A system integrator builds film and advertising studios, one customer at a time. Their crews need camera moves that repeat exactly from take to take. They need a six-axis camera robot on a wheeled base, which is rolled to its place, set firm and driven from a separate 400 V cabinet. The integrator fits each rig to one site and one camera package, so the mounting faces must be standard. Floors are indoor concrete and may be drilled. The air is at 5 to 40 °C. The rig may be partly taken down for moving.

The tool face is ISO 9409-1-80-6-M8. The camera takes two 3/8-16 screws 30 mm apart. Its 15 mm rods lie 60 mm apart, 85 mm below the lens. It needs 24 V and 90 W.

| Need | Target or limit |
|---|---|
| Volume | 20 a year |
| Payload, camera mount included | 40 kg, centred within 150 mm below the tool face and 100 mm off its axis |
| Reach, turning axis to wrist centre | 2.55 m |
| Lens height with a level picture | at least 2.4 m |
| Camera speed at full payload | at least 3.2 m/s |
| Repeat of a pass | ±0.5 mm |
| Camera pan, leads connected | ±360° |
| Floor space in use | 2.4 m square |
| Doorway | 1.0 m wide, 3.0 m high |
| Total mass | 1,100 kg |
| Fall of the floor under the rig | 70 mm |
| Power loss | every axis holds the full load; each can be released by hand |
| Build cost without cabinet and camera | €90,000 |

# The design

**What the load asks of the arm**

The worst pose is the arm stretched level, with 40 kg centred 150 mm beyond the tool face. I estimate 84 kg for the lower arm, 60 kg at the elbow, 46 kg for the forearm and 5 kg for the tilting wrist. Moves on this base are held to 110°/s², or 1.92 rad/s².

| Axis | Needed | Rated / peak |
|---|---|---|
| Waist | 720 kg m² × 1.92 = 1,380 Nm | 1,600 / 3,500 Nm |
| Shoulder | about 3,200 Nm to hold, 4,400 Nm accelerating | 4,500 / 5,500 Nm |
| Elbow | (40 × 1.555 + 46 × 0.65 + 5 × 1.3) × 9.81 = 970 Nm to hold, about 1,350 Nm accelerating | 1,200 / 2,400 Nm |
| Roll | about 125 Nm | 150 / 240 Nm |
| Bend | about 125 Nm to hold, up to 228 Nm accelerating | 140 / 204 Nm |
| Flange | 40 × 9.81 × 0.1 = 39 Nm | 72 / 127 Nm |

**Keeping 2.55 m of arm on its feet**

The arm and load pull about 360 kg m away from the waist. On wheels 292 mm to either side of the centre, 920 kg gives only 270 kg m, so the rig would tip. Four diagonal outriggers put the jacks 980 mm out: 920 × 0.98 = 900 kg m, a factor of at least 2.5 at rest.

A stop on the brakes alone is harder. I estimate a factor of only 0.5 there.

| Choice | Taken | Rejected, and why |
|---|---|---|
| Holding a brake stop | two M10 anchors in each pad | ballast: twice the weight, far over 1,100 kg |
| Shoulder torque | stronger motor | spring balancer: one more mechanism beside the arm |
| Wrist motors | above the elbow | at the wrist: about 9 kg there adds some 110 Nm at the elbow |
| Lower arm | cast hollow | milled from solid: a 460 kg iron block, most of it cut to chips, works against the cost aim |

With the anchors taking 2 kN of lift, the opposite pad carries about 7 kN. Each outrigger hangs on two 24 mm pins and comes off for the doorway. The M24 jacks run 90 mm down for levelling and 15 mm up to set the rig on its castors.

**Links long enough for a level picture**

The shoulder stands 995 mm above the floor and 175 mm ahead of the waist. The lower arm is 1,095 mm long. The forearm is 1,270 mm, set 175 mm above the elbow axis. Stretched, 175 + 1,095 + 1,282 = 2,552 mm.

A level picture needs the flange pointing down. The 120° of bend then lets the forearm rise 30°, which puts the lens at 2.64 m.

**Three heavy joints**

Waist, shoulder and elbow use cycloidal reducers. Their own main bearings carry the overhung links, and their low lost motion serves repeatability.

- **Waist:** a 26 to 102 tooth pair before a hollow 35:1 reducer makes 137:1. The motor stands aside, and a 64 mm tube stays free for cables.
- **Shoulder:** 171:1. Holding needs 3,200 / (171 × 0.85) = 22 Nm at the motor. That is all the 4.5 kW motor gives continuously, so this axis gets a longer stack with 31 Nm. Its coils reach into pockets in the end shields, so the outside, cap, bearings and resolver stay common to all three motors. This serves the cost aim.
- **Elbow:** 145:1 with the 22 Nm motor.

**Three wrist drives through one tube**

The roll motor drives a 25:1 gearhead and a 26 to 56 tooth pair. The bend motor turns a 20 mm hollow shaft, and the flange motor turns a 12 mm shaft inside it. Mitre gears and belts in the fork's two cheeks lead to strain-wave reducers of 100:1 and 50:1.

At 250°/s the hollow shaft runs at 4,170 rpm. Supported only at its ends, over 907 mm, it would whirl near 3,600 rpm. A steady bearing shortens the longest span to 653 mm and lifts that to about 6,900 rpm for the bare tube.

The roll gears are hobbed last, in steel of 30 HRC, so no quench distorts them. The price is flank stress: an estimated 725 MPa of the 765 allowed.

**Materials and processes at twenty a year**

| Pieces | Material | Process and what it asks |
|---|---|---|
| Chassis, outriggers | S355, S235 | laser- or flame-cut, some bent, welded; pin holes reamed after welding |
| Foot, frame, lower arm | ductile iron | sand-cast; drafted sides, 3 mm stock on machined faces |
| Elbow housing, fork, tilt housing | A356 | sand-cast; light where the lever is long |
| Spindle, forearm tube; wrist collar | S355; 6061 | turned, shrunk together and cross-pinned; no weld heat near bearing seats |
| Motor housings; shields and caps | 6063; 6061 | sawn extrusion; turned and milled |
| Motor shafts, tool flange | 42CrMo4 | turned |
| Hood, lid, wrist covers | PA12 | powder-sintered; no mould to pay for |
| Camera cage | 6061 | milled plate |

Bending strength does not size the lower arm. Even the full 5,500 Nm on its narrowest beam section, 186 × 97 mm with 8 mm walls, gives about 34 MPa. The section is there for stiffness.

Reducers, bearings, belts, mitre gears, brakes, resolvers, stators and rotors are bought.

**Cables that turn with six axes**

Three 18 mm camera hoses, two 16 mm power trunks and a 10 mm feedback trunk fill 39% of the waist tube. The motor harness runs inside the lower arm and has a plug at each end, so it comes out whole. The camera hoses run outside, where the integrator can change them. Two coiled sections in each camera lead take up roll and bend; whether they also have the slack for ±360° of pan has to be worked out.

**Building and servicing**

1. Weld the chassis and outriggers. Build the six motors aside.
2. Shrink and pin the forearm, then slide it into the warmed elbow housing.
3. Add the wrist motors, hood, fork and wrist reducers.
4. Join frame, waist reducer and foot. Hoist on the lower arm, then the upper arm.
5. Level and anchor the chassis, bolt down the arm, and fit cage and camera.

The hood's lid opens to the wrist motors' plugs. The connector plate lifts out on a cable loop. Each cycloidal reducer has oil plugs.

**Check against the brief**

| Target | Verdict |
|---|---|
| 20 a year | met: the castings need only patterns and core boxes, and the motor housings two extrusion dies |
| 40 kg | met at rest by calculation; every holding torque is within its rating. Missed when shoulder and elbow both accelerate fully: the bend then needs 125 × (1 + 1.92 × (2.66 + 1.57) / 9.81) = 228 Nm against its 204 Nm peak, so the controller must limit the two together |
| Reach 2.55 m | met: 2,552 mm |
| Lens at 2.4 m | met: 2.64 m |
| 3.2 m/s | met by calculation when anchored, at full reach: 80°/s × 2.55 m = 3.56 m/s |
| ±0.5 mm | to be tested |
| Pan ±360° | missed with leads connected: past ±180° they can get into the picture; the axis itself turns ±400°; life of the coiled leads to be tested |
| 2.4 m square | met: 2.08 m over the pads |
| Doorway | met: 865 mm wide without outriggers, 2.40 m high with the lower arm upright |
| 1,100 kg | met: about 920 kg |
| Floor fall 70 mm | met: 90 mm of jack travel |
| Power loss | met by calculation: the shoulder is the tightest at 30 × 171 / 3,200 = 1.6; a keyed unit releases one brake at a time, from an outside 24 V battery if the cabinet is dead |
| Camera and tool faces | met: six M8 on an 80 mm circle; two 3/8-16 screws 30 mm apart; rods 60 mm apart, 85 mm below the lens |
| Camera's 24 V and 90 W | to be tested: the long, thin coiled leads lose some voltage. The coils alone take 8.6 m of each lead; core size and voltage drop have to be worked out first |
| 5 to 40 °C | to be tested |
| €90,000 | not costed: the parts list must be priced before release; served by the castings, the shared motor parts and the sintered covers |

I know of these weak spots, and all stay open:
- Without anchors the rig may only creep at 250 mm/s for setting up, and the lower arm must stand upright before an outrigger comes off, or the rig can tip over its wheels. Switches on anchors and outriggers must make the cabinet enforce the creep, and block every drive while an outrigger is off. This need is missed: it has to be worked out how a switch on a swivelling pad tells a tight anchor from a loose one, and how its lead unplugs with the outrigger and reaches the cabinet.
- Past ±180° of pan the leads can wind in front of the lens. The cage needs a guide that keeps them winding up at the tool flange; their slack over ±360° has to be worked out, and the guide's weight comes out of the 40 kg.
- A full-speed run into a shoulder or elbow stop bends its post, which is then replaced. If a sum shows that the bending post can't stop the loaded arm, it must be thicker.
- The roll gears have little flank reserve: 5% at 150 Nm, and at the 240 Nm peak they bear about 917 MPa. Their life under such peaks is still to be calculated; if it is short, the teeth must be wider or nitrided.

The model that follows still lacks the switches and the lead guide. I hold back its release for both: the first keep a driven arm from tipping the rig onto someone, the second gives the crew the pan they need.

design.py (build123d, millimetres) builds the pieces and their assembly, and ends with product, the parts list, where each made piece names the folder of its shop programs. Its other words: bodies: what moves as one, the first standing still; joins: how the copies of a body hold; joints: a tree, each at 0 in the pose drawn; stops: copies that meet at the end of a range; couples: gears, screws, belts and cables; followers: pushed along until they touch; cables: drawn only; order: each copy with the way it comes from, and how far; show: about six seconds of the product at work; pushed: stays until it is moved on; yearly: how many are made in a year; spec: the ratings, loads, sizes and flows of such a product; drives: what moves each axis; tools: tool points with their payload; tolerances: datums, sizes and fits that matter, by piece. Part 1 of 6:

FILE: design.py
"""Six-axis cinema camera robot: a 40 kg, 2.55 m industrial arm on a wheeled chassis with four outriggers."""

import math
from bisect import bisect
from collections import defaultdict, namedtuple
from contextlib import contextmanager
from functools import cache
from itertools import accumulate
from types import SimpleNamespace

from build123d import *


# ---------------------------------------------------------------- axes
DECK_Z = 500
SHOULDER_X, SHOULDER_Z = 175, 495
LOWER_ARM, ELBOW_RISE, FOREARM, WRIST_REACH = 1095, 175, 1270, 135
WAIST_ZERO = 25  # the waist counts from the stop pin, which stands this far round from the chassis' front
POSE = (0, -6, -15.5, 0, 111.5, 0)
RANGES = ((-180, 180), (-90, 150), (-180, 75), (-400, 400), (-125, 120), (-400, 400))

# Each link has x forward, y to its left and z up when all axes stand at zero.
FLOOR = Location()
FOOT = Pos(0, 0, DECK_Z) * Rot(0, 0, -90)
FRAME = FOOT * Rot(0, 0, WAIST_ZERO + POSE[0])
ARM = FRAME * Pos(SHOULDER_X, 0, SHOULDER_Z) * Rot(0, POSE[1], 0)
ELBOW = ARM * Pos(0, 0, LOWER_ARM) * Rot(0, POSE[2], 0)
TUBE = ELBOW * Pos(0, 0, ELBOW_RISE) * Rot(POSE[3], 0, 0)
WRIST = TUBE * Pos(FOREARM, 0, 0)
TILT = WRIST * Rot(0, POSE[4], 0)
TOOL = TILT * Pos(WRIST_REACH, 0, 0) * Rot(POSE[5], 0, 0)

# ---------------------------------------------------------------- shop standards
PITCH = {3: 0.5, 4: 0.7, 5: 0.8, 6: 1, 8: 1.25, 10: 1.5, 12: 1.75, 16: 2, 20: 2.5, 24: 3}
CLEAR = {3: 3.4, 4: 4.5, 5: 5.5, 6: 6.6, 8: 9, 10: 11, 12: 13.5, 16: 17.5}
HEAD = {3: (5.5, 2.5), 4: (7, 3), 5: (8.5, 4), 6: (10, 5), 8: (13, 6), 10: (16, 8), 12: (18, 10), 16: (24, 14)}  # ISO 4762: diameter, key
BEARINGS = {"6001": (12, 28, 8), "6002": (15, 32, 9), "6004": (20, 42, 12), "6202": (15, 35, 11), "6205": (25, 52, 15), "6804": (20, 32, 7), "6901": (12, 24, 6),
            "61812": (60, 78, 10), "61816": (80, 100, 10), "71918": (90, 125, 18)}
PLAY = 0.04  # comes off a pilot that slides into its seat
K5, N7, TIGHT = 0.01, 0.02, 0.03  # interference: a journal in its bearing, a bearing in its seat, a seat that carries torque
SLIP, BOND = 0.02, 0.1  # play: a hub that is keyed or clamped on its shaft, a seat that is bonded
SHRINK = 0.06  # interference of the forearm's spigots, and of the nose's bearings in their aluminium, which is still tight 40 degrees warm
LEAD_IN = 0.6
RING_SEAT = 1.4  # the chamfer that holds an O-ring round a pilot, in cords: it squeezes the cord by 18%
STOCK = 3  # on cast faces that are machined
DRAFT = 1.5
BLEND = 8  # in the inside corners of castings

UP, DOWN, AHEAD, ASTERN, LEFT, RIGHT = (0, 0, 1), (0, 0, -1), (1, 0, 0), (-1, 0, 0), (0, 1, 0), (0, -1, 0)


def facing(way, origin=(0, 0, 0), x=None):
    """The plane through origin that looks along way."""
    return Plane(origin, x or (LEFT if way[0] else AHEAD), way)


def polar(r, angle, about=(0, 0)):
    return about[0] + r * math.cos(math.radians(angle)), about[1] + r * math.sin(math.radians(angle))


def circle_of(count, d, start=0):
    return [polar(d / 2, start + 360 * k / count) for k in range(count)]


def corners(x, y):
    return [(x, y), (-x, y), (-x, -y), (x, -y)]


def mirrored(half):
    """An outline from its right half."""
    return [*half, *[(-x, *rest) for x, *rest in reversed(half) if x]]


# A pattern of holes that go in from a plane. kind: "plain", "reamed" or "tapped"; sink: a counterbore's diameter and depth.
Holes = namedtuple("Holes", "on points d depth kind through sink pitch", defaults=("plain", True, None, None))
# A round seat that is cut in from a plane, with a lead-in.
Seat = namedtuple("Seat", "on d depth lead_in", defaults=(LEAD_IN,))
Gear = namedtuple("Gear", "module teeth backlash", defaults=(0.12,))


def tapped(on, points, d, depth, through=False, pitch=None, sink=None):
    return Holes(on, points, d, depth, "tapped", through, sink, pitch or PITCH[d])


def clearance(on, points, d, depth, sink=None):
    return Holes(on, points, CLEAR[d], depth, sink=sink)


def reamed(on, points, d, depth, through=True):
    return Holes(on, points, d, depth, "reamed", through)


def zero_mark(way, at, depth=2):
    """A drilled witness mark. The two marks of an axis line up at its zero, which tells the motor's turn; the resolver gives the angle within it."""
    return Holes(facing(way, at).offset(0.5), [(0, 0)], 3, depth + 0.5, through=False)


def pitch_radius(gear):
    return gear.module * gear.teeth / 2


# ---------------------------------------------------------------- chassis and outriggers
CHASSIS_HALF, CHASSIS_FRONT, CHASSIS_REAR = 305, -280, 465
FRONT_CORNER, REAR_CORNER = 100, 155
FLOOR_Z, FLOOR_T, DECK_T, WALL_T, WALL_R, RIB_T = 133, 20, 39, 10, 15, 12
WALL_Z, WALL_TOP = FLOOR_Z + FLOOR_T, DECK_Z - DECK_T
CHASSIS_SIDE = [(CHASSIS_HALF - FRONT_CORNER, CHASSIS_FRONT), (CHASSIS_HALF, CHASSIS_FRONT + FRONT_CORNER), (CHASSIS_HALF, CHASSIS_REAR - REAR_CORNER), (CHASSIS_HALF - REAR_CORNER, CHASSIS_REAR)]
FRONT_FACET, REAR_FACET = sum(map(abs, CHASSIS_SIDE[0])) / math.sqrt(2), sum(CHASSIS_SIDE[3]) / math.sqrt(2)
SIDE_FACET = CHASSIS_HALF * math.sqrt(2)
RIB_Y = (-130, 190)
LOOM_PORT_D, LOOM_PORT_Z = 90, 300
DECK_SEAT, DECK_SKIM, DECK_CLAMPING = 550, 1, [(x, y + 80) for x, y in corners(290, 200)]
DECK_EYES = mirrored([(250, -160), (240, 300)])  # for DIN 580 M20 lifting eyes, 1,200 kg each
DIAGONALS = (-45, -135, 45, 135)
JACK_R = 980 * math.sqrt(2)
LEG_W, LEG_T, LEG_R = 80, 6, 10
LEG_ROOT, LEG_KNEE, LEG_HEEL, LEG_BELLY = (442, 400), (600, 400), (482, 157), (700, 165)
LEG_WINDOW, LEG_EYE = (34, 44), ((1013, 206), 12)  # in the top: from the strap's end, and diameter; in the sides
TIP_D, TIP_Z, TIP_TOP = 100, 104, 190
PINS, PIN_D, BUSH_D = [(482, 366), (520, 196)], 24, 40
CLEVIS_T, CLEVIS_GAP, CLEVIS_LUG, CLEVIS_WINDOW = 15, LEG_W + 1, 32, (490, 285, 56)
JACK_D, JACK_Z, JACK_TOP, JACK_FLATS = 24, 42, 308, (19, 22)
JACK_NUT_D, JACK_NUT_L, JACK_COLLAR = 36, 48, (50, 8)
PAD_D, PAD_T, SOLE_T, STUD_TOP = 120, 12, 3, 68
ANCHOR_POINTS, ANCHOR_SEAT = circle_of(2, 88, 90), (22, 7)  # two M10 floor anchors in each pad: their places, and the diameter and height of their spot faces
SHOE = (120, LEG_W - 20, 12)  # doubles the bottom strap where it meets the tip
CASTORS, CASTOR_BOLTS, WHEEL_D, WHEEL_W, WHEEL_LIFT, CASTOR_TRAIL = corners(292, 315), corners(56, 42), 100, 76, 4, 20
TOW_HALF, TOW_Y, TOW_T, TOW_BOLTS = 100, (-430, -200), 12, [(x, y - 268) for x, y in corners(70, 42)]
COWL_NOSE, COWL_Z, COWL_KNEE, COWL_HALF, COWL_WALL = -420, 155, 250, (196, 270), 7
NOTCH_HALF, NOTCH_TOP = (140, 196), 388
COWL_BOLTS, COWL_SEAT = [(-152, 440), (0, 474), (152, 440)], (30, 12)
BOX_HALF, BOX_Y, BOX_TOP, BOX_T, BOX_R = 132, -388, 372, 2, 3
BOX_SOCKETS, BOX_SOCKET_D, BOX_BOLTS = [(-84, 312), (84, 312)], 32, [(-110, -330), (110, -330)]

# ---------------------------------------------------------------- reducers and motors
# Cycloidal reducers: z = 0 is the output face. bolts: count, circle and thread.
WAIST = SimpleNamespace(out=250, body=272, rim=346, flange=(40, 65), length=102, plate=30, bore=70, crank=84, out_bolts=(9, 200, 16), case_bolts=(12, 320, 12), ratio=35)
SHOULDER = SimpleNamespace(out=220, body=255, rim=295, flange=(40, 65), length=102, plate=28, bore=0, crank=62, out_bolts=(12, 170, 12), case_bolts=(12, 276, 10), ratio=171)
ELBOW_GEAR = SimpleNamespace(out=150, body=182, rim=221, flange=(30, 50), length=84, plate=24, bore=0, crank=45, out_bolts=(9, 115, 12), case_bolts=(12, 203, 8), ratio=145)
INPUT_D, MOTOR_WALL = 38, 28
OUT_DOWEL = (10, 24, 10)  # clocks each link on its reducer: diameter, length, and how far it stands out
DIAMOND_LAND, DIAMOND_FLANK = 0.2, 30  # the pilot centres and a diamond pin only clocks: the width of its two lands in diameters, and the angle of its flanks
# Flat strain-wave reducers, size 32, with a crossed-roller bearing for 290 Nm: z = 0 is the output face.
WAVE = SimpleNamespace(out=78, body=112, front=3, length=43, plate=11, centre=(28, 4), dowel=(6, 12, 5))
BEND_WAVE = SimpleNamespace(rim=134, flange=6, out_bolts=(10, 48, 6), case_bolts=(12, 124, 5), dowels=[(0, 32)])
ROLL_WAVE = SimpleNamespace(pilot=(70, 4), out_bolts=(8, 38, 6), case_bolts=(12, 100, 4), dowels=[(30, 0)])
BEND_RATIO, ROLL_RATIO, GEARHEAD_RATIO = 100, 50, 25
# Servo motors: z = 0 is the mounting face, the shaft points to -z.
LARGE = SimpleNamespace(
    name="Main", side=160, corner=84, flange_r=105, mount=66, screw=10, screw_hole=11, pilot=(110, 5), play=0.1, tie=(73, 30), tie_d=6, tie_l=(25, 90), bore=140, spigot=4,
    front=18, housing=136, rear=152, length=215, floor=10, stack=(40, 114), coils=14, coil_d=134, room=None, rotor=(40, 86), shrink=0.06, bearing="6205", front_bearing=7, seal=(42, 7), throat=37,
    out=(24, 52), collars=(4, 4), brake=(116, 30), brake_key=(6, 6, 22), brake_bolts=(3, 100, 6), resolver=(52, 16, 12), resolver_bolts=(2, 62, 4), leads=(64, 7), boss=6)
# The shoulder's motor has the same outside and a longer stack. Its tooth coils reach into both shields; room: that pocket's inner and outer diameter, and the floor that it leaves
LONG = SimpleNamespace(**{**vars(LARGE), **dict(name="Shoulder", stack=(24, 128), coils=11, coil_d=126, room=(72, 132, 10), collars=(1, 3), leads=(62, 7))})
SMALL = SimpleNamespace(
    name="Wrist", side=80, corner=40.5, flange_r=53, mount=33, screw=5, screw_hole=5.8, pilot=(60, 3), play=0.06, tie=(35, 14.5), tie_d=4, tie_l=(16, 70), bore=66, spigot=3,
    front=12, housing=90, rear=100, length=156, floor=9, stack=(26, 76), coils=8, coil_d=60, room=None, rotor=(20, 38), shrink=0.03, bearing="6002", front_bearing=6, seal=(26, 5), throat=23,
    out=(14, 52), collars=(4, 4), brake=(54, 24), brake_key=(4, 4, 16), brake_bolts=(3, 46, 3), resolver=(26, 14, 9), resolver_bolts=(2, 34, 3), leads=(29.5, 4), boss=5)
BIG_PLUG, SMALL_PLUG = SimpleNamespace(thread=20, pitch=1.5, d=26), SimpleNamespace(thread=12, pitch=1, d=17)
HARNESS_PLUGS, PLUG_L = {"power": SimpleNamespace(thread=36, d=42), "signal": SimpleNamespace(thread=20, d=26)}, 50
SOCKET_H, STATOR_STEP, SPRING_H = 12, 2, 1.2
FLUTE, FLUTE_PITCH = (5, 2), 11  # between the cooling ribs of a main motor: width and depth
MOTOR_CORD, REDUCER_CORD = 1.5, 2  # O-rings
RING_BORES = {"Motor": LARGE.pilot[0], "Waist": WAIST.body, "Shoulder": SHOULDER.body, "Elbow": ELBOW_GEAR.body}
MOTOR_KEY = (8, 7, 36)  # DIN 6885 A
WAIST_PINION, WAIST_WHEEL = Gear(2.5, 26), Gear(2.5, 102)
ROLL_PINION, ROLL_WHEEL = Gear(2, 26, 0.04), Gear(2, 56, 0.04)  # hobbed last, in pre-hardened steel, so that no quench warps them; at 150 Nm the flanks bear 725 MPa of the 765 that 30 HRC allows
MESH_TRAVEL, MESH_SET = 0.3, 0.05  # the gearhead slides in its seat; a jack screw sets it in until the tightest tooth has 0.02 of backlash: 0.04 in the mean, under 3 minutes of arc
MITRE = Gear(2, 20)
HUB_KEY, WRIST_MOTOR_KEY, HOLLOW_KEY = (4, 4, 10), (5, 5, 28), (5, 3, 12)  # DIN 6885 A; the last is of the low form

# ---------------------------------------------------------------- foot
FOOT_R, FOOT_H, FOOT_WELL, FOOT_FLOOR, LUG_H = 216, 170, 190, (56, 86), 25
FOOT_STEPS, FOOT_RIB = [(7, 68), (4, 107)], (-8, 22, 228, 150)  # ledges: how far out and how high; rib: angle, width, reach and height
FOOT_BOX_X, FOOT_BOX_HALF, FOOT_BOX_H = -414, 120, 110
FOOT_BOLT_POINTS = [(x, s * y) for s in (1, -1) for x, y in ((244, 36), (-154, 228), (-198, 191))]
FOOT_DOWEL_POINTS = [(-176, 209.5), (-176, -209.5)]
WAIST_Z = FOOT_FLOOR[1] - 6
STOP_R, STOP_BOSS, STOP_PIN_D, STOP_PIN_Z = 245, (104, 166), 26, (96, 228)
STOP_PIVOT, STOP_LEAN, STOP_EAR = 110, 20, (24, 200, 228)  # the pin gives way until the waist is 1.5 degrees past either end
STOP_PAD, STOP_SQUEEZE = (24, 10), 1  # the pin's flat tip presses on this rubber, which keeps it upright
HATCH_X, HATCH, HATCH_T = -318, (176, 224), 4
HATCH_WAY, HATCH_WAY_R, BOX_ROOF = (158, 198), 20, 17  # the milled opening: it clears the corners of the socket's nut by 4
DRAIN_ANGLE, DRAIN_R, DRAIN_Z, DRAIN_D, DRAIN_RING, DRAIN_BOSS = 100, 106, 68, 8, (10, 2), (32, 228, 86)  # the waist's oil leaves through the reducer's carrier and the foot's floor
HATCH_BOLTS = [(HATCH_X + x, y) for x, y in corners(80, 104)]
POWER_INLET, SIGNAL_INLET = (-296, 20), (-296, -74)
INLET_FLANGE, INLET_CUT, INLET_BOLTS = (43, 140), (35, 112), corners(16, 65)  # bulkhead housing of size 24 B, EN 175301-801
RELEASE_X, RELEASE_Y, RELEASE_ENDS, BUTTON_SUNK = -378, range(-45, 46, 18), (-65, 65), 3  # six buttons between the socket for an outside supply and the key switch
PACK, PACK_AT = (28, 82, 56), (-349, -18)  # three cells of size C
TRUNK_CLAMP_X, TRUNK_CLAMP, EARTH_AT = -145, (24, 90, 22), (-120, 110)  # one half of a clamp
TRUNK_WAYS, HARNESS_WAYS = [(16, -20), (16, 0), (10, 18)], [(16, -16), (10, 12)]  # each cable's diameter and place in its clamp: power to motors 1 and 2, power to motors 3 to 6, feedback; the last two run on as the harness
CABLE_NIP, CABLE_TIE = 0.4, (27, 29.6, 4.8)  # a split clamp squeezes its cables by this; the tie's loop without its head
LOOP_AT, LOOP_R = (-292, -15), 58  # the service loop on the deck under the connector plate
BOARD, BOARD_T, BOARD_HOLES, BOARD_AT, BOARD_DROP = (76, 130), 1.6, [(x, y) for x in (-33, 33) for y in (-60, 0, 60)], (-296, -18), 45
BOARD_INLET, BOARD_PACK, RESOLVER_HEADERS = (8, 57), (-31, -24), [(31, y) for y in (46, 29.5, 13, -13, -29.5, -46)]

# ---------------------------------------------------------------- frame
TABLE_Z, TABLE_T, TABLE_R, DRUM_R, DRUM_TOP, DRUM_ROOF = WAIST_Z + WAIST.flange[1], 27, 186, 152, 272, 254
WAIST_TEETH = (220, 248)
TOWER_ANGLE, TOWER_Z = 168.5, 335
TOWER_AT = polar(pitch_radius(WAIST_PINION) + pitch_radius(WAIST_WHEEL), TOWER_ANGLE)
SHOULDER_Y, DISC_R, DISC_Y = -56, 166, -44
SHOULDER_SEAT, SHOULDER_MOTOR_Y = SHOULDER_Y + SHOULDER.flange[1], SHOULDER_Y + SHOULDER.length + MOTOR_WALL
# Rows of a lofted body: along, from and to across, from and to along the pull, fullness, parting.
UPRIGHT = [(196, 70, 140, -26, 40, 3, 0), (235, 56, 215, -36, 58, 4, 0), (280, 48, 272, -39, 64, 5, 0), (350, 46, 308, -39, 63, 5, 0), (460, 56, 326, -38, 58, 5, 0)]
TOWER = [(196, -196, -90, -22, 80, 3, 0), (240, -226, -80, -40, 102, 4, 0), (295, -243, -70, -54, 118, 7, 0), (TOWER_Z + 2 * STOCK, -243, -70, -54, 118, 7, 0)]
UPRIGHT_POCKET = [(112, 290, 8), (176, 290, 10), (176, 250, 10), (204, 252, 14), (258, 326, 8), (175, 310, 60), (112, 322, 8)]
SPLITTER, SPLITTER_BOLTS, SPLITTER_PAD = (84, 56, 34), [(-34, 0), (34, 0)], (-158, 222)
FRAME_BLOCK, SPLITTER_SLOPE, SPLITTER_SOCKETS = (84, 66, 48), 35, ((14, 23), (-22, 17))  # each socket's place along the sloping end and its height: the harness's plugs point up, over the stop pin
SHOULDER_BUFFER, BUFFER_D, BUFFER_L = (74, -75, 312), 48, 40  # the arm meets it a degree past its forward limit, before it touches the frame
POST_D, POST_DEPTH, POST_BOSS = 36, 45, 62  # 280 MPa under the shoulder's peak torque
POST_COLLAR = (46, 22)  # on the elbow's post: it carries the buffer out to the lower arm's flank
WAIST_OIL_Z = (192, 240)  # filled from the lower plug up to the upper one
CABLE_TUBE = (70, 64, WAIST_Z - 3, DRUM_TOP + 6)

# ---------------------------------------------------------------- lower arm
ARM_WALL, ARM_PARTING, ARM_INNER, ARM_OUTER = 8, -140, (-50, -100), (-188, -203)
# Rows: z, rear and front x, outer and inner y, width of the facets.
ARM_ROWS = [(0, -155, 155, -185, -53, 32), (60, -152, 155, -185, -53, 32), (190, -132, 154, -185, -53, 32), (340, -114, 146, -185, -53, 32), (520, -100, 130, -190, -60, 30),
            (720, -92, 104, -198, -99, 26), (860, -90, 96, -200, -103, 24), (960, -98, 102, -200, -103, 24), (1050, -113, 113, -200, -103, 24), (LOWER_ARM, -115, 115, -200, -103, 24)]
ARM_WINDOWS, ARM_COVER_D, ARM_COVER_T, GROMMET_D = (200, 144), (234, 178), 4, 72  # the harness's plugs pass through the grommet's hole
ARM_CLAMPS, CLAMP_BOLTS, CLAMP_L, CLAMP_W, CLAMP_H = [(16, -192, 215), (-4, -196, 510), (-4, ARM_OUTER[1], 800)], [(-45, 0), (45, 0)], 108, 22, 24
ARM_BOSSES, ARM_INNER_BOSS, ARM_BOSS_D = [(106, -190, 202), (84, -194, 497)], (108, ARM_INNER[0], 172), 22  # for the dressing of other tools
HUB_RELIEF = 6
ARM_PRINTS, MIDDLE_PRINT, CUP = (80, 46), (15, ARM_ROWS[0][4], 500), (50, 9, 1.5)  # the core is held down through both hubs and a hole between them, which a cup plug closes
ARM_EARTH_AT = (54, 45)  # radius and angle on the shoulder's hub
ARM_PLUG_AT, ARM_PLUG_LEAN, ARM_PLUG_D = (146, -113, 330), 4, (24, 48)
LOOM_D, LOOM_PITCH, LOOM_SQUEEZED = 18, 22, 17.6

# ---------------------------------------------------------------- elbow and forearm
ELBOW_Y = ARM_INNER[1] - 6
ELBOW_SEAT, ELBOW_MOTOR_Y = ELBOW_Y + ELBOW_GEAR.flange[1], ELBOW_Y + ELBOW_GEAR.length + MOTOR_WALL
CASE_X, CASE_REAR_WALL, CASE_WALL, CASE_HALF, CASE_TOP, NOSE_X, NOSE_R = 90, 16, 9, 95, 310, 322, 74
GEARCASE = [(CASE_X - 2 * STOCK, 84, CASE_TOP, -CASE_HALF, CASE_HALF, 6, 0), (120, 52, CASE_TOP, -CASE_HALF, CASE_HALF, 6, 0), (165, 30, CASE_TOP, -CASE_HALF, CASE_HALF, 5, 0), (208, 40, 306, -94, 94, 4, 0),
            (255, 82, 266, -84, 84, 2.6, 0), (295, ELBOW_RISE - NOSE_R - 1, ELBOW_RISE + NOSE_R + 1, -NOSE_R - 1, NOSE_R + 1, 2.1, 0), (NOSE_X + 2 * STOCK, ELBOW_RISE - NOSE_R, ELBOW_RISE + NOSE_R, -NOSE_R, NOSE_R, 2, 0)]
BARREL = ((0, -12), 130, (135, 62), 58)
HOOD_X, HOOD_Z, HOOD_WALL, HOOD_VENT, HOOD_RODS = -205, 123, 4, 6, [(-66, 250), (66, 250)]
HOOD_KNEE, HOOD_TAPER = -60, 6  # behind the knee each flank leans in by this
CLIP_POINTS, INSERT, INSERT_BOSS = [(-116, -238), (-12, -202)], (5, 8), (12, 9)  # on the left flank, from the knee: the clip from which the roll's coils pull, and one on the way to it
CLIP_BORE, CLIP_D, CLIP_W, CLIP_T, CLIP_REACH = 8.2, 13, 9, 1.6, 12  # DIN 3016, closed on three leads
LID_X, LID_LIP = HOOD_X + 14, (2.5, 6, 0.3)  # the hood's back is a lid: its seam, and the thickness, length and play of its lip
HOOD_BLOCK, HOOD_BLOCK_AT, HOOD_BLOCK_BOLTS, HOOD_WINDOW = (112, 56, 34), (-152, 14), [(-49, 0), (49, 0)], (84, 44)  # across the hood's floor
HOOD_SOCKET_AT, HOOD_SOCKET_TURN = (10, -27), 65
WRIST_MOTOR_Y, GEARHEAD_Z = 45, pitch_radius(ROLL_PINION) + pitch_radius(ROLL_WHEEL)
GEARHEAD_D, GEARHEAD_L, GEARHEAD_FLANGE = 70, 70, 24
ROLL_PLANE, BEND_PLANE, WHEEL_X, WHEEL_W4 = 113, 129, 168, 30
NOSE_SEAT_X, NOSE_THROAT, THROAT_T, CAP_T, CAP_BOLTS = 236, 118, 6, 14, circle_of(6, 136, 30)  # the throat is the shoulder against which the cap clamps the bearings
SPINDLE_X, TUBE_X, TUBE_D = 153, (490, 980), (112, 108, 93)
TUBE_BORE, TUBE_SEAT, TUBE_SPIGOT, SPIGOT_BORE, STEADY_X, LOCK_NUT_L = 84, 86, 60, (76, 70), (407, 419), 14
CAP_SPIGOT, CAP_GAP = 4, 0.5  # the cap's spigot clamps the bearings' outer rings, and its flange stays off the housing whatever their widths
BELT_TAKE_UP = 1.5  # motors 5 and 6 slide so far either way: in to take the belt, and out under 80 N on a spring balance while their screws are tightened
WHEEL_BORE, WHEEL_KEY = 75, (20, 12, 56)  # DIN 6885 A
ELBOW_BUFFER, JUNCTION_PAD, TUBE_CLAMP_X = (132, -CASE_HALF - 1, 102), (268, 98, 172), 466
SADDLE, SADDLE_BOLTS = (44, 48, 6), corners(16, 18)  # on the tube's clamp: width, length, and the thickness of its cap
GUIDE_T, GUIDE_LOOM, GUIDE_HARNESS = 6, (-30, -120), (20, -125)  # the clamps under the nose, from the forearm's axis: they hold the cables out of the lower arm's way
GUIDE_EYE, GUIDE_EAR = (104, 80), 26  # the camera's leads slide through this ear: its middle and radius
FAIRLEAD = (24, 48, 10)  # bore, head and the radius of its mouth
BELT_WINDOW_AT, BELT_WINDOW, BELT_COVER, BELT_COVER_BOLTS = (132, 98, ELBOW_RISE), (44, 70), (76, 104), corners(30, 44)
GREASE_PLUG_AT = (222, -96, 172)
ELBOW_OIL_AT, ELBOW_OIL_POINTS = (-125.5, -8, -12), [(0, 26), (0, -26)]

# ---------------------------------------------------------------- wrist
NECK_X, COLLAR_D, COLLAR_T, NECK_BORE, NECK_BOLTS = -220, 150, 16, 64, circle_of(6, 124, 30)
NECK_BOSS = (-202, -176, 22, 88)  # on top of the neck: from and to along the forearm, half width, height
NECK_DOWEL = [polar(62, 60)]
HEAD_R, TAIL_R, CHEEK_IN, CHEEK_OUT, CHEEK_RIM, COVER_Y = 75, 52, 58.5, 83, (7, 10), 106
CHEEK_LUG = (WAVE.body - 8, -46)  # holds the casting in the jaws and goes with the bore for the bend reducer
BEND_APEX, ROLL_APEX, MITRE_BACK = -164, -149, 34
COVER_BOLTS = [polar(HEAD_R - CHEEK_RIM[0] / 2, a) for a in (35, -35, 98, -98)] + [polar(TAIL_R - CHEEK_RIM[1] / 2, a, (BEND_APEX, 0)) for a in (110, -110)]
COVER_EAR = 9  # round the two front screws of each cover
BEND_Y, ROLL_X, TILT_R, TILT_Y, FLARE_X, TRUNNION_BOSS = -35, 117, 50, (-37, 45), 59, 88
CHEEK_FLOOR = WAVE.length - BEND_WAVE.flange - BEND_Y
CROTCH_X, CROTCH_SEAT_X, RETAINER, RETAINER_BOLTS = -96, -112, (58, 34, 4), corners(22, 10)
CARTRIDGE_D, CARTRIDGE_FLANGE, CARTRIDGE_BOLTS = 64, (82, 5), circle_of(4, 73, 45)
PULLEY_TEETH, PULLEY_D, PULLEY_Y, BELT_W, BELT_T = 24, 37, (87, 100), 9, 1.7  # HTD 5M
IDLER_AT, IDLER_THROW, IDLER_BASE = (-82, 26), 3, 21  # on the belt's back; the throw takes up 1.9 mm of belt
ROD_D, HOLLOW_D, HOLLOW_BORE = 12, 20, 14
TOOL_D, TOOL_RECESS, TOOL_BOLTS, TOOL_DOWEL = 100, (50, 6), circle_of(6, 80, 30), [(40, 0)]  # ISO 9409-1-80-6-M8

# ---------------------------------------------------------------- camera cage: x runs down from the flange, z along the lens
CAGE_T, CAGE_H, CAGE_Y = 12, 228, -94
CAGE_TOP, CAGE_SIDE, CAGE_BASE = (56, -56, 64), (-44, 68), (82, -26, 165)
LENS_X, LENS_D, LENS_Z, CAMERA_HALF, CAMERA_X, CAMERA_Z = 102, 92, (160, 292), 54, (24, 172), (-22, 148)
RODS, CAMERA_ROD_Z = [(LENS_X + 85, y) for y in (-30, 30)], (40, 240)  # 15 mm lightweight rods: 60 apart, 85 below the lens


# ================================================================ sketches and features
def outline(points, on=Plane.XY):
    """A sketch from corners (x, y) or (x, y, radius)."""
    clockwise = sum((b[0] - a[0]) * (b[1] + a[1]) for a, b in zip(points, [*points[1:], points[0]])) > 0
    with BuildSketch(on) as sketch:
        Polygon(*[p[:2] for p in points[::-1 if clockwise else 1]], align=None)
        for x, y, radius in (p for p in points if len(p) > 2):
            fillet(sketch.vertices().sort_by_distance((x, y, 0))[0], radius)
    return sketch.sketch


def discs(points, d, on=Plane.XY):
    with BuildSketch(on) as sketch:
        with Locations(*points):
            Circle(d / 2)
    return sketch.sketch


def slab(x0, x1, y0, y1, radius=0, on=Plane.XY):
    return outline([(x, y, radius) if radius else (x, y) for x, y in ((x0, y0), (x1, y0), (x1, y1), (x0, y1))], on)


def centred(size, radius, on=Plane.XY, grow=0):
    x, y = size[0] / 2 + grow, size[1] / 2 + grow
    return slab(-x, x, -y, y, radius, on)


def hull(a, ra, b, rb, on=Plane.XY):
    """Two circles and their outer tangents."""
    way, turn = math.degrees(math.atan2(b[1] - a[1], b[0] - a[0])), math.degrees(math.acos((ra - rb) / math.dist(a, b)))
    with BuildSketch(on) as sketch:
        with BuildLine():
            rear = ThreePointArc(polar(ra, way + turn, a), polar(ra, way + 180, a), polar(ra, way - turn, a))
            front = ThreePointArc(polar(rb, way - turn, b), polar(rb, way, b), polar(rb, way + turn, b))
            Line(rear @ 1, front @ 0)
            Line(front @ 1, rear @ 0)
        make_face()
    return sketch.sketch


def spin(profile, on=Plane.XY, mode=Mode.ADD):
    """Revolves a half section of (r, z) corners about the plane's normal."""
    revolve(outline(profile, Plane(on.origin, on.x_dir, -on.y_dir)), Axis(on.origin, on.z_dir), mode=mode)


def ring(bore, d, z0, z1):
    return [(bore / 2, z0), (d / 2, z0), (d / 2, z1), (bore / 2, z1)]


def steps(start, *lengths):
    """The corners of a stepped diameter: each (d, z) runs on to that z."""
    starts = [start, *[z for _, z in lengths]]
    return [p for (d, z), before in zip(lengths, starts) for p in ((d / 2, before), (d / 2, z))]


def broken(profile, size=LEAD_IN, but=None):
    """The half section with its square outer corners chamfered, but for one that no tool reaches."""
    out = []
    for before, corner, after in zip(profile[-1:] + profile[:-1], profile, profile[1:] + profile[:1]):
        p, a, b = Vector(corner), Vector(corner) - Vector(before), Vector(after) - Vector(corner)
        if corner[0] and corner != but and a.normalized().cross(b.normalized()).Z > 0.99 and min(a.length, b.length) > 2.4 * size:
            out += [(q.X, q.Y) for q in (p - a.normalized() * size, p + b.normalized() * size)]
        else:
            out.append(corner)
    return out


def turned(start, outside, inside=None, size=LEAD_IN):
    """The half section of a turned piece from its outer and inner steps."""
    return broken(steps(start, *outside) + steps(start, *(inside or [(0, outside[-1][1])]))[::-1], size)


def drill(*patterns):
    """Cuts hole patterns. Threads stand at their major diameter; a blind one has three pitches of core hole under it."""
    for h in patterns:
        extrude(discs(h.points, h.d, h.on), -h.depth, mode=Mode.SUBTRACT)
        if h.kind == "tapped" and not h.through:
            extrude(discs(h.points, round(h.d - h.pitch + 0.01, 1), h.on), -h.depth - 3 * h.pitch, mode=Mode.SUBTRACT)
        if h.sink:
            extrude(discs(h.points, h.sink[0], h.on.offset(STOCK + 1)), -h.sink[1] - STOCK - 1, mode=Mode.SUBTRACT)


def bore(*seats):
    for s in seats:
        r = s.d / 2
        spin([(0, -s.depth), (r, -s.depth), *[(r, -s.lead_in)] * bool(s.lead_in), (r + s.lead_in, 0), (0, 0)], s.on, Mode.SUBTRACT)


def centre_hole(on):
    spin([(0, -3), (3 * math.tan(math.radians(30)), 0), (0, 0)], on, Mode.SUBTRACT)


def skim(*sketches):
    """Takes the stock off machined faces."""
    for sketch in sketches:
        extrude(sketch, 2 * STOCK, mode=Mode.SUBTRACT)


def band(points, thickness, radius, on=Plane.XY):
    """The section of a bent strip whose outer face runs through points; the metal lies on their left."""
    p = [Vector(q) for q in points]
    ways = [(b - a).normalized() for a, b in zip(p, p[1:])]
    lefts = [Vector(-w.Y, w.X) for w in ways]
    inner = [q + (a + b) * (thickness / (1 + a.dot(b))) for q, a, b in zip(p, lefts[:1] + lefts, lefts + lefts[-1:])]
    radii = [(), *[(radius + thickness, radius) if a.cross(b).Z > 0 else (radius, radius + thickness) for a, b in zip(ways, ways[1:])], ()]
    return outline([(q.X, q.Y, *r[:1]) for q, r in zip(p, radii)] + [(q.X, q.Y, *r[1:]) for q, r in zip(inner, radii)][::-1], on)


def flank(module, teeth, backlash):
    """One involute flank of 20 degrees from root to tip: radius and angle from the tooth's middle."""
    pitch, pressure = module * teeth / 2, math.radians(20)
    base, root, tip = pitch * math.cos(pressure), pitch - 1.25 * module, pitch + module
    involute = lambda r: math.tan(a := math.acos(min(base / r, 1))) - a
    half = (math.pi * module / 2 - backlash) / (2 * pitch) + involute(pitch)
    return [(r, math.degrees(half - involute(r))) for r in (root, pitch - 0.7 * module, pitch - 0.25 * module, pitch + 0.35 * module, tip)]


def toothed(side, teeth, on=Plane.XY):
    tooth = [(r, -a) for r, a in side] + side[::-1]
    return outline([polar(r, a + 360 * k / teeth) for k in range(teeth) for r, a in tooth], on)


def gear_outline(gear, on=Plane.XY):
    """Spur teeth, one of them on +x."""
    return toothed(flank(*gear), gear.teeth, on)


def cut_teeth(gear, z0, z1):
    with BuildSketch(Plane.XY.offset(z0)) as gaps:
        Circle(pitch_radius(gear) + 2 * gear.module)
        add(gear_outline(gear), mode=Mode.SUBTRACT)
    extrude(gaps.sketch, z1 - z0, mode=Mode.SUBTRACT)


def section(x, y0, y1, z0, z1, n, mid):
    """The outline across X at x. n: 2 an ellipse, 6 nearly square. Both halves lean in from mid by the draft."""
    y, half, edges = (y0 + y1) / 2, (y1 - y0) / 2, []
    for high in (z1 - mid, z0 - mid):
        lean = math.tan(math.radians(DRAFT)) * abs(high)
        turns = [k * math.pi / 400 for k in range(401)]
        rise = [abs(math.sin(t)) ** (2 / n) if 0 < k < 400 else 0 for k, t in enumerate(turns)]
        fine = [Vector(x, y + (half - lean * r) * math.copysign(abs(math.cos(t)) ** (2 / n), math.cos(t)), mid + high * r) for t, r in zip(turns, rise)]
        run = [0, *accumulate((b - a).length for a, b in zip(fine, fine[1:]))]
        spots = [(bisect(run, s := run[-1] * k / 12) - 1, s) for k in range(1, 12)]
        points = [fine[0], *(fine[i] + (fine[i + 1] - fine[i]) * ((s - run[i]) / (run[i + 1] - run[i])) for i, s in spots), fine[-1]]
        ways = [Vector(0, -lean, way * high).normalized() * (run[-1] / 12) for way in (1, -1)]
        edges.append(Edge.make_spline(points, ways, parameters=list(range(13)), scale=False))
    return Wire(edges)


def even(rows, count):
    """Rows at even steps, on curves that pass through the given ones and never overshoot them."""
    gaps = [b[0] - a[0] for a, b in zip(rows, rows[1:])]
    rates = [[(v - u) / h for u, v in zip(a, b)] for a, b, h in zip(rows, rows[1:], gaps)]
    slopes = [rates[0], *([2 * p * q / (p + q) if p * q > 0 else 0 for p, q in zip(a, b)] for a, b in zip(rates, rates[1:])), rates[-1]]
    out = []
    for i in range(count):
        s, k = i * sum(gaps) / (count - 1), 0
        while k < len(gaps) - 1 and s > gaps[k]:
            s, k = s - gaps[k], k + 1
        t, h = s / gaps[k], gaps[k]
        out.append([(1 + 2 * t) * (1 - t) ** 2 * a + t * (1 - t) ** 2 * h * p + t * t * (3 - 2 * t) * b + t * t * (t - 1) * h * q for a, b, p, q in zip(rows[k], rows[k + 1], slopes[k], slopes[k + 1])])
    return out


def body(rows, on, count=12):
    """A smooth solid along the plane's x through rows (x, y0, y1, z0, z1, n, mid)."""
    return Solid.make_loft([on * section(*row) for row in even(rows, count)])


STANDING, LYING = facing(LEFT, x=UP), facing(RIGHT)  # lofts along z and along x that part at a plane of y
ALONG_X = facing(AHEAD)


# ================================================================ chassis
DECK_FACE, FLOOR_UNDER, FRONT_FACE = Plane.XY.offset(DECK_Z), facing(DOWN, (0, 0, FLOOR_Z)), facing(RIGHT, (0, CHASSIS_FRONT, 0))
on_deck = lambda points: [(y, -x) for x, y in points]
seen_from_below = lambda points: [(x, -y) for x, y in points]
DECK_HOLES = [tapped(DECK_FACE, on_deck(FOOT_BOLT_POINTS), 16, DECK_T, True), reamed(DECK_FACE, on_deck(FOOT_DOWEL_POINTS), 12 - TIGHT, 20, False)]
DECK_EDGE_HOLE = tapped(FRONT_FACE, COWL_BOLTS[1:2], 10, 21)
DECK_CLAMPING_HOLES = Holes(DECK_FACE.offset(DECK_SKIM), DECK_CLAMPING, 9, DECK_T + DECK_SKIM)  # for holding on the mill
DECK_EYE_HOLES = tapped(DECK_FACE, DECK_EYES, 20, DECK_T, True)
FRONT_WALL_HOLES = tapped(FRONT_FACE, COWL_BOLTS[::2], 10, WALL_T, True)
CASTOR_HOLES = tapped(FLOOR_UNDER, [(x + u, y + v) for x, y in CASTORS for u, v in CASTOR_BOLTS], 10, FLOOR_T, True)
TOW_HOLES = tapped(FLOOR_UNDER, seen_from_below(TOW_BOLTS), 12, FLOOR_T, True)
BOX_HOLES = clearance(FLOOR_UNDER, seen_from_below(BOX_BOLTS), 6, FLOOR_T)
SIDE_WALL = [(CHASSIS_SIDE[0][0] + 3, CHASSIS_FRONT + 3), *CHASSIS_SIDE[1:], (0, CHASSIS_REAR)]
WALL_MIDDLE = (WALL_Z + WALL_TOP) / 2


def deck_outline():
    return outline(mirrored([(*p, WALL_R + WALL_T) if k else p for k, p in enumerate(CHASSIS_SIDE)]))


def make_deck():
    with BuildPart() as deck:
        extrude(Plane.XY.offset(WALL_TOP) * deck_outline(), DECK_T + DECK_SKIM)
        skim(centred((DECK_SEAT, 1000), 0, DECK_FACE))
        drill(Holes(DECK_FACE, [(0, 0)], LOOM_PORT_D, DECK_T), *DECK_HOLES, DECK_EDGE_HOLE, DECK_EYE_HOLES, DECK_CLAMPING_HOLES)
    return deck.part


def make_floor_plate():
    with BuildPart() as plate:
        half = [(185, -345, 10), (215, -372, 10), (364, -372, 20), (364, -255, 10), (315, -218, 20), (315, 218, 20), (364, 255, 10), (364, 372, 20), (260, 372, 10), (157, CHASSIS_REAR + 10, 25)]
        extrude(outline(mirrored(half), Plane.XY.offset(FLOOR_Z)), FLOOR_T)
        drill(CASTOR_HOLES, TOW_HOLES, BOX_HOLES)
    return plate.part


def make_side_wall():
    """Front corner, side, rear corner and half of the rear; the left one is the right one upside down."""
    with BuildPart() as wall:
        extrude(band(SIDE_WALL, WALL_T, WALL_R), (WALL_TOP - WALL_Z) / 2, both=True)
    return wall.part


def make_front_wall():
    with BuildPart() as wall:
        half = CHASSIS_SIDE[0][0] - WALL_T / math.sqrt(2) + 3
        extrude(slab(-half, half, WALL_Z, WALL_TOP, on=FRONT_FACE), -WALL_T)
        extrude(discs(BOX_SOCKETS, LOOM_PORT_D, FRONT_FACE), -WALL_T, mode=Mode.SUBTRACT)
        drill(FRONT_WALL_HOLES)
    return wall.part


def make_cross_rib():
    with BuildPart() as rib:
        half, high, snipe = CHASSIS_HALF - WALL_T, WALL_TOP - WALL_Z, 20
        with BuildSketch():
            add(outline(mirrored([(half - snipe, 0), (half, snipe), (half, high - snipe), (half - snipe, high)])))
            with Locations((0, LOOM_PORT_Z - WALL_Z + 15)):
                SlotOverall(300, 170, mode=Mode.SUBTRACT)
        extrude(amount=RIB_T)
    return rib.part


CLEVIS_HOLES = reamed(Plane.XY.offset(CLEVIS_T), PINS, PIN_D, CLEVIS_T)


def make_clevis(facet):
    """One of two cheeks on a corner of the chassis; x runs out along the outrigger and y up."""
    (x0, top), (x1, low) = PINS
    with BuildPart() as cheek:
        extrude(outline([(facet, WALL_Z), (x1 + CLEVIS_LUG + 4, WALL_Z, 30), (x1 + CLEVIS_LUG + 4, low + 20, 60), (x0 + CLEVIS_LUG, top + 42, 34), (facet, top + 42)]), CLEVIS_T)
        extrude(discs([CLEVIS_WINDOW[:2]], CLEVIS_WINDOW[2]), CLEVIS_T, mode=Mode.SUBTRACT)
        drill(CLEVIS_HOLES)
    return cheek.part


def make_front_clevis():
    return make_clevis(FRONT_FACET)


def make_rear_clevis():
    return make_clevis(REAR_FACET)


def make_side_clevis():
    return make_clevis(SIDE_FACET - CLEVIS_GAP / 2)


def make_tow_plate():
    with BuildPart() as plate:
        extrude(slab(-TOW_HALF, TOW_HALF, *TOW_Y, 12), TOW_T)
        drill(clearance(Plane.XY.offset(TOW_T), TOW_BOLTS, 12, TOW_T), Holes(Plane.XY.offset(TOW_T), [(0, TOW_Y[0] + 30)], 26, TOW_T))
    return plate.part


COWL_BACK = facing(LEFT, (0, CHASSIS_FRONT, 0), ASTERN)
COWL_HOLES = [clearance(FRONT_FACE.offset(70), [p], 10, 70, (26, 70 - seat)) for p, seat in ((COWL_BOLTS[0], COWL_SEAT[0]), (COWL_BOLTS[1], COWL_SEAT[1]), (COWL_BOLTS[2], COWL_SEAT[0]))]


def cowl_plan(halves, grow, y0, y1, low):
    """A plan that splays out from the front wall to the nose."""
    splay = lambda y: halves[0] + (halves[1] - halves[0]) * (y - CHASSIS_FRONT) / (COWL_NOSE - CHASSIS_FRONT)
    return outline(mirrored([(splay(y) + grow, y) for y in (y0, y1)]), Plane.XY.offset(low))


def cowl_notch(inset, back, low):
    with BuildPart() as notch:
        extrude(cowl_plan(NOTCH_HALF, 1.1 * inset + 4, COWL_NOSE - 20, back + 20, low), NOTCH_TOP + inset - low, taper=1)
    return notch.part

def cowl_body(inset, back, low):
    """The sloping nose with its notch, inset all round from its outer faces."""
    slope = (DECK_Z - COWL_KNEE) / (CHASSIS_FRONT - 8 - COWL_NOSE)
    top, knee = DECK_Z - inset, COWL_KNEE - inset * math.hypot(1, slope)
    with BuildPart() as nose:
        extrude(cowl_plan(COWL_HALF, -1.1 * inset, COWL_NOSE + inset, back + 10, low), DECK_Z - low, taper=1)
        side = [(COWL_NOSE - 30, low), (back, low), (back, top), (COWL_NOSE + (top - knee) / slope, top), (COWL_NOSE - 30, knee - 30 * slope)]
        extrude(outline(side, Plane.YZ), 300, both=True, mode=Mode.INTERSECT)
        add(cowl_notch(inset, back, low), mode=Mode.SUBTRACT)
    return nose.part


@cache
def cowl_skin():
    return cowl_body(0, CHASSIS_FRONT + STOCK, COWL_Z)


@cache
def cowl_core():
    with BuildPart() as core:
        add(cowl_body(COWL_WALL, CHASSIS_FRONT + STOCK + 1, COWL_Z - 1))
        extrude(discs(COWL_BOLTS, 38, FRONT_FACE.offset(-10)), 90, mode=Mode.SUBTRACT)
    return core.part


def make_cowl():
    with BuildPart() as cowl:
        add(cowl_skin())
        add(cowl_core(), mode=Mode.SUBTRACT)
        skim(slab(-300, 300, 100, 550, on=COWL_BACK))
        drill(*COWL_HOLES)
    return cowl.part


BOX_DEPTH = CHASSIS_FRONT - 1 - BOX_Y
BOX_NOTCH = BOX_T + BOX_R + 1
CLINCH_D = 8.7


def make_front_box():
    """A tray of sheet steel, open toward the front wall."""
    with BuildPart() as box:
        back, middle = BOX_Y + BOX_DEPTH, (WALL_Z + BOX_TOP) / 2
        extrude(band([(back, BOX_TOP), (BOX_Y, BOX_TOP), (BOX_Y, WALL_Z), (back, WALL_Z)], BOX_T, BOX_R, Plane.YZ), BOX_HALF - BOX_NOTCH, both=True)
        extrude(band([(-BOX_HALF, back), (-BOX_HALF, BOX_Y), (BOX_HALF, BOX_Y), (BOX_HALF, back)], BOX_T, BOX_R, Plane.XY.offset(middle)), (BOX_TOP - WALL_Z) / 2 - BOX_NOTCH, both=True)
        drill(Holes(facing(RIGHT, (0, BOX_Y, 0)), BOX_SOCKETS, BOX_SOCKET_D + 0.4, BOX_T), Holes(Plane.XY.offset(WALL_Z + BOX_T), BOX_BOLTS, CLINCH_D, BOX_T))
    return box.part


def make_castor_plate():
    with BuildPart() as plate:
        extrude(slab(-68, 68, -54, 54, 10), -7)
        spin(ring(0, 56, -13, -7))
        drill(clearance(Plane.XY, CASTOR_BOLTS, 10, 7))
    return plate.part


AXLE_Z = WHEEL_LIFT + WHEEL_D / 2 - FLOOR_Z


def make_castor_fork():
    with BuildPart() as fork:
        half = WHEEL_W / 2 + 2
        spin(ring(0, 66, -19, -13.1))
        extrude(outline([(-38, -18.5), (-38, -26), (CASTOR_TRAIL - 16, AXLE_Z - 18, 14), (CASTOR_TRAIL + 24, AXLE_Z - 18, 14), (44, -18.5)], Plane.YZ), half + 6, both=True)
        extrude(slab(-60, 80, AXLE_Z - 30, -24.5, on=Plane.YZ), half, both=True, mode=Mode.SUBTRACT)
        spin([(0, -half - 13)] + steps(-half - 13, (24, -half - 6), (20, half + 6), (24, half + 13)) + [(0, half + 13)], facing(AHEAD, (0, CASTOR_TRAIL, AXLE_Z)))
    return fork.part


def make_castor_wheel():
    with BuildPart() as wheel:
        half, r = WHEEL_W / 2, WHEEL_D / 2
        spin([(10.05, -half), (r, -half, 12), (r, half, 12), (10.05, half)], ALONG_X)
    return wheel.part


# ================================================================ outriggers: x runs out from the middle of the chassis
LEG_END = JACK_R - math.sqrt((TIP_D / 2) ** 2 - (LEG_W / 2 - LEG_T) ** 2)
LEG_TOP_END, LEG_LOW_END = (LEG_END, TIP_TOP - 6), (LEG_END, TIP_Z + 6)


def make_leg_side():
    with BuildPart() as side:
        extrude(outline([LEG_HEEL, (*LEG_BELLY, LEG_R), LEG_LOW_END, LEG_TOP_END, (*LEG_KNEE, LEG_R + LEG_T), (*LEG_ROOT, LEG_R + LEG_T)]), LEG_T)
        drill(Holes(Plane.XY.offset(LEG_T), PINS, BUSH_D + 0.3, LEG_T), Holes(Plane.XY.offset(LEG_T), LEG_EYE[:1], LEG_EYE[1], LEG_T))
    return side.part


def strap_end(points):
    """The strap stops short of the round tip."""
    (x0, z0), (x1, z1) = points
    x = JACK_R - TIP_D / 2 - 1.6
    return x, z0 + (z1 - z0) * (x - x0) / (x1 - x0)


TOP_STRAP = [strap_end((LEG_KNEE, LEG_TOP_END)), LEG_KNEE, LEG_ROOT, (LEG_HEEL[0] - 1, LEG_HEEL[1] + LEG_T)]
BOTTOM_STRAP = [LEG_HEEL, LEG_BELLY, strap_end((LEG_BELLY, LEG_LOW_END))]


def make_strap(points):
    with BuildPart() as strap:
        extrude(band(points, LEG_T, LEG_R, Plane.XZ), LEG_W / 2 - LEG_T, both=True)
    return strap.part


def make_top_strap():
    with BuildPart() as strap:
        add(make_strap(TOP_STRAP))
        end, knee = (Vector(x, 0, z) for x, z in TOP_STRAP[:2])
        drill(Holes(Plane(end, knee - end, (knee - end).cross(Vector(RIGHT))), [(LEG_WINDOW[0], 0)], LEG_WINDOW[1], LEG_T))
    return strap.part


def make_bottom_strap():
    return make_strap(BOTTOM_STRAP)


SHOE_ON = Plane((BOTTOM_STRAP[2][0], 0, BOTTOM_STRAP[2][1]), (LEG_BELLY[0] - LEG_END, 0, LEG_BELLY[1] - LEG_LOW_END[1]), (LEG_LOW_END[1] - LEG_BELLY[1], 0, LEG_BELLY[0] - LEG_END))


def make_tip_shoe():
    with BuildPart() as shoe:
        long, wide, thick = SHOE
        extrude(outline([(1, -wide / 2), (long, -wide / 2, 20), (long, wide / 2, 20), (1, wide / 2)]), thick)
    return shoe.part


def make_turned(profile, *holes):
    with BuildPart() as piece:
        spin(profile)
        drill(*holes)
    return piece.part


LEG_TIP = turned(0, [(TIP_D, TIP_TOP - TIP_Z)], [(JACK_NUT_D, JACK_NUT_L + 2), (JACK_D + 1, TIP_TOP - TIP_Z)], 1.5)


def leg_bush(bore_d=PIN_D, lead_in=LEAD_IN):
    """The welds in its outer chamfers are dressed flush."""
    return broken([(bore_d / 2, 0), (BUSH_D / 2 - 3, 0), (BUSH_D / 2, 3), (BUSH_D / 2, LEG_W - 3), (BUSH_D / 2 - 3, LEG_W), (bore_d / 2, LEG_W)], lead_in)


PIN_GRIP = CLEVIS_GAP + 2 * CLEVIS_T
ROOT_PIN = turned(-PIN_GRIP + 0.5, [(PIN_D - 0.06, 0), (36, 8)], size=1)
PIN_HOLE = tapped(facing(DOWN, (0, 0, -PIN_GRIP + 0.5)), [(0, 0)], 12, 25)
JACK_NUT = turned(-JACK_COLLAR[1], [(JACK_COLLAR[0], 0), (JACK_NUT_D + 0.06, JACK_NUT_L)], [(JACK_D, JACK_NUT_L)])
JACK_SCREW = turned(JACK_Z, [(JACK_D, JACK_TOP)], size=2)


def make_leg_tip():
    return make_turned(LEG_TIP)


def make_leg_bush():
    return make_turned(leg_bush())


def make_root_pin():
    return make_turned(ROOT_PIN, PIN_HOLE)


def make_jack_nut():
    return make_turned(JACK_NUT)


def make_jack_screw():
    with BuildPart() as screw:
        spin(JACK_SCREW)
        centre_hole(facing(DOWN, (0, 0, JACK_Z)))
        across, long = JACK_FLATS
        with Locations((0, across / 2 + 5, JACK_TOP), (0, -across / 2 - 5, JACK_TOP)):
            Box(JACK_D, 10, 2 * long, mode=Mode.SUBTRACT)
    return screw.part


ANCHOR_HOLES = clearance(Plane.XY.offset(PAD_T), ANCHOR_POINTS, 10, PAD_T, (ANCHOR_SEAT[0], PAD_T - ANCHOR_SEAT[1]))


def make_foot_pad():
    with BuildPart() as pad:
        spin([(0, SOLE_T), (PAD_D / 2, SOLE_T), (PAD_D / 2, 6), (24, PAD_T + 2), (17, 26), (12.1, 26), (12.1, 8), (0, 8)])
        drill(ANCHOR_HOLES)
    return pad.part


def make_foot_sole():
    return make_turned(ring(0, PAD_D, 0, SOLE_T), ANCHOR_HOLES)


def make_pad_ball():
    with BuildPart() as stud:
        spin([(0, 8), (12, 8, 11), (12, 26), (8, 30), (8, JACK_Z - 6), (17, JACK_Z - 6, 4), (17, STUD_TOP), (JACK_D / 2, STUD_TOP), (JACK_D / 2, JACK_Z), (0, JACK_Z)])
    return stud.part


# ================================================================ standard parts
def hexagon(across, on=Plane.XY):
    return outline(circle_of(6, across / math.cos(math.pi / 6)), on)


def shank(d, length):
    return [(0, -length), (d / 2 - 0.1 * d, -length), (d / 2, 0.1 * d - length), (d / 2, 0)]


def make_screw(d, length):
    with BuildPart() as screw:
        head, key = HEAD[d]
        spin(shank(d, length) + [(head / 2, 0), (head / 2, 0.9 * d), (head / 2 - 0.1 * d, d), (0, d)])
        extrude(hexagon(key, Plane.XY.offset(d)), -0.55 * d, mode=Mode.SUBTRACT)
    return screw.part


def make_set_screw(d, length):
    with BuildPart() as screw:
        spin(shank(d, length) + [(0, 0)])
        extrude(hexagon(d / 2), -0.4 * length, mode=Mode.SUBTRACT)
    return screw.part


def make_rod(d, length):
    return make_turned(shank(d, length) + [(0, 0)])


def make_ring(bore_d, d, length):
    return make_turned(ring(bore_d, d, 0, length))


def make_dowel(d, length):
    return make_turned(turned(0, [(d, length)], size=d / 10))


def make_diamond_pin(d, length, proud):
    """A round shank to press in, and a head that bears on two lands only. It gives way along x, by 0.13 mm either way in its reamed hole."""
    with BuildPart() as pin:
        neck = length - proud
        spin(turned(0, [(d, neck), (d - PLAY, length)], size=d / 10))
        land = DIAMOND_LAND * d / 2
        waist = land + d / 2 * math.tan(math.radians(DIAMOND_FLANK))
        for way in (1, -1):
            extrude(outline([(way * x, y) for x, y in ((land, d / 2), (waist, 0), (land, -d / 2), (d, -d / 2), (d, d / 2))], Plane.XY.offset(neck)), proud, mode=Mode.SUBTRACT)
    return pin.part


def make_nut(d, across, high):
    with BuildPart() as nut:
        extrude(hexagon(across), high)
        spin([(d / 2, 0), (across / 2, 0), (0.6 * across, 0.06 * across), (0.6 * across, high - 0.06 * across), (across / 2, high), (d / 2, high)], mode=Mode.INTERSECT)
    return nut.part


def make_dome_nut():
    with BuildPart() as nut:
        extrude(hexagon(10), 4.8)
        spin([(0, 0), (4.75, 0), (4.75, 12, 4.7), (0, 12)])
        spin(ring(0, 6, 0, 7.2), mode=Mode.SUBTRACT)
    return nut.part


def make_clinch_nut():
    return make_turned(steps(-0.9, (CLINCH_D, 0), (11, 4)) + [(3, 4), (3, -0.9)])


def make_lock_nut():
    with BuildPart() as nut:
        spin(turned(0, [(92, LOCK_NUT_L)], [(70, LOCK_NUT_L)]))
        with PolarLocations(46, 4, 45):
            Box(7, 8, 2 * LOCK_NUT_L, mode=Mode.SUBTRACT)
    return nut.part


def key_outline(key, on):
    with BuildSketch(on) as sketch:
        SlotOverall(key[2], key[0])
    return sketch.sketch


def key_depth(key):
    """Of the keyseat in the shaft, DIN 6885."""
    return {3: 1.9, 4: 2.5, 5: 3}[key[1]]


def key_seat(d, key, z):
    """The floor of a keyseat on a shaft's +x side, with its middle at z."""
    return facing(AHEAD, (d / 2 - key_depth(key), 0, z), UP)


def key_top(d, key):
    return d / 2 - key_depth(key) + key[1]


def cut_keyseats(key, *floors):
    for floor in floors:
        extrude(key_outline(key, floor), key[1], mode=Mode.SUBTRACT)


def make_key(key):
    with BuildPart() as piece:
        extrude(key_outline(key, Plane.XY), key[1])
    return piece.part


def race_d(number):
    bore_d, d, _ = BEARINGS[number]
    return bore_d + 0.32 * (d - bore_d)
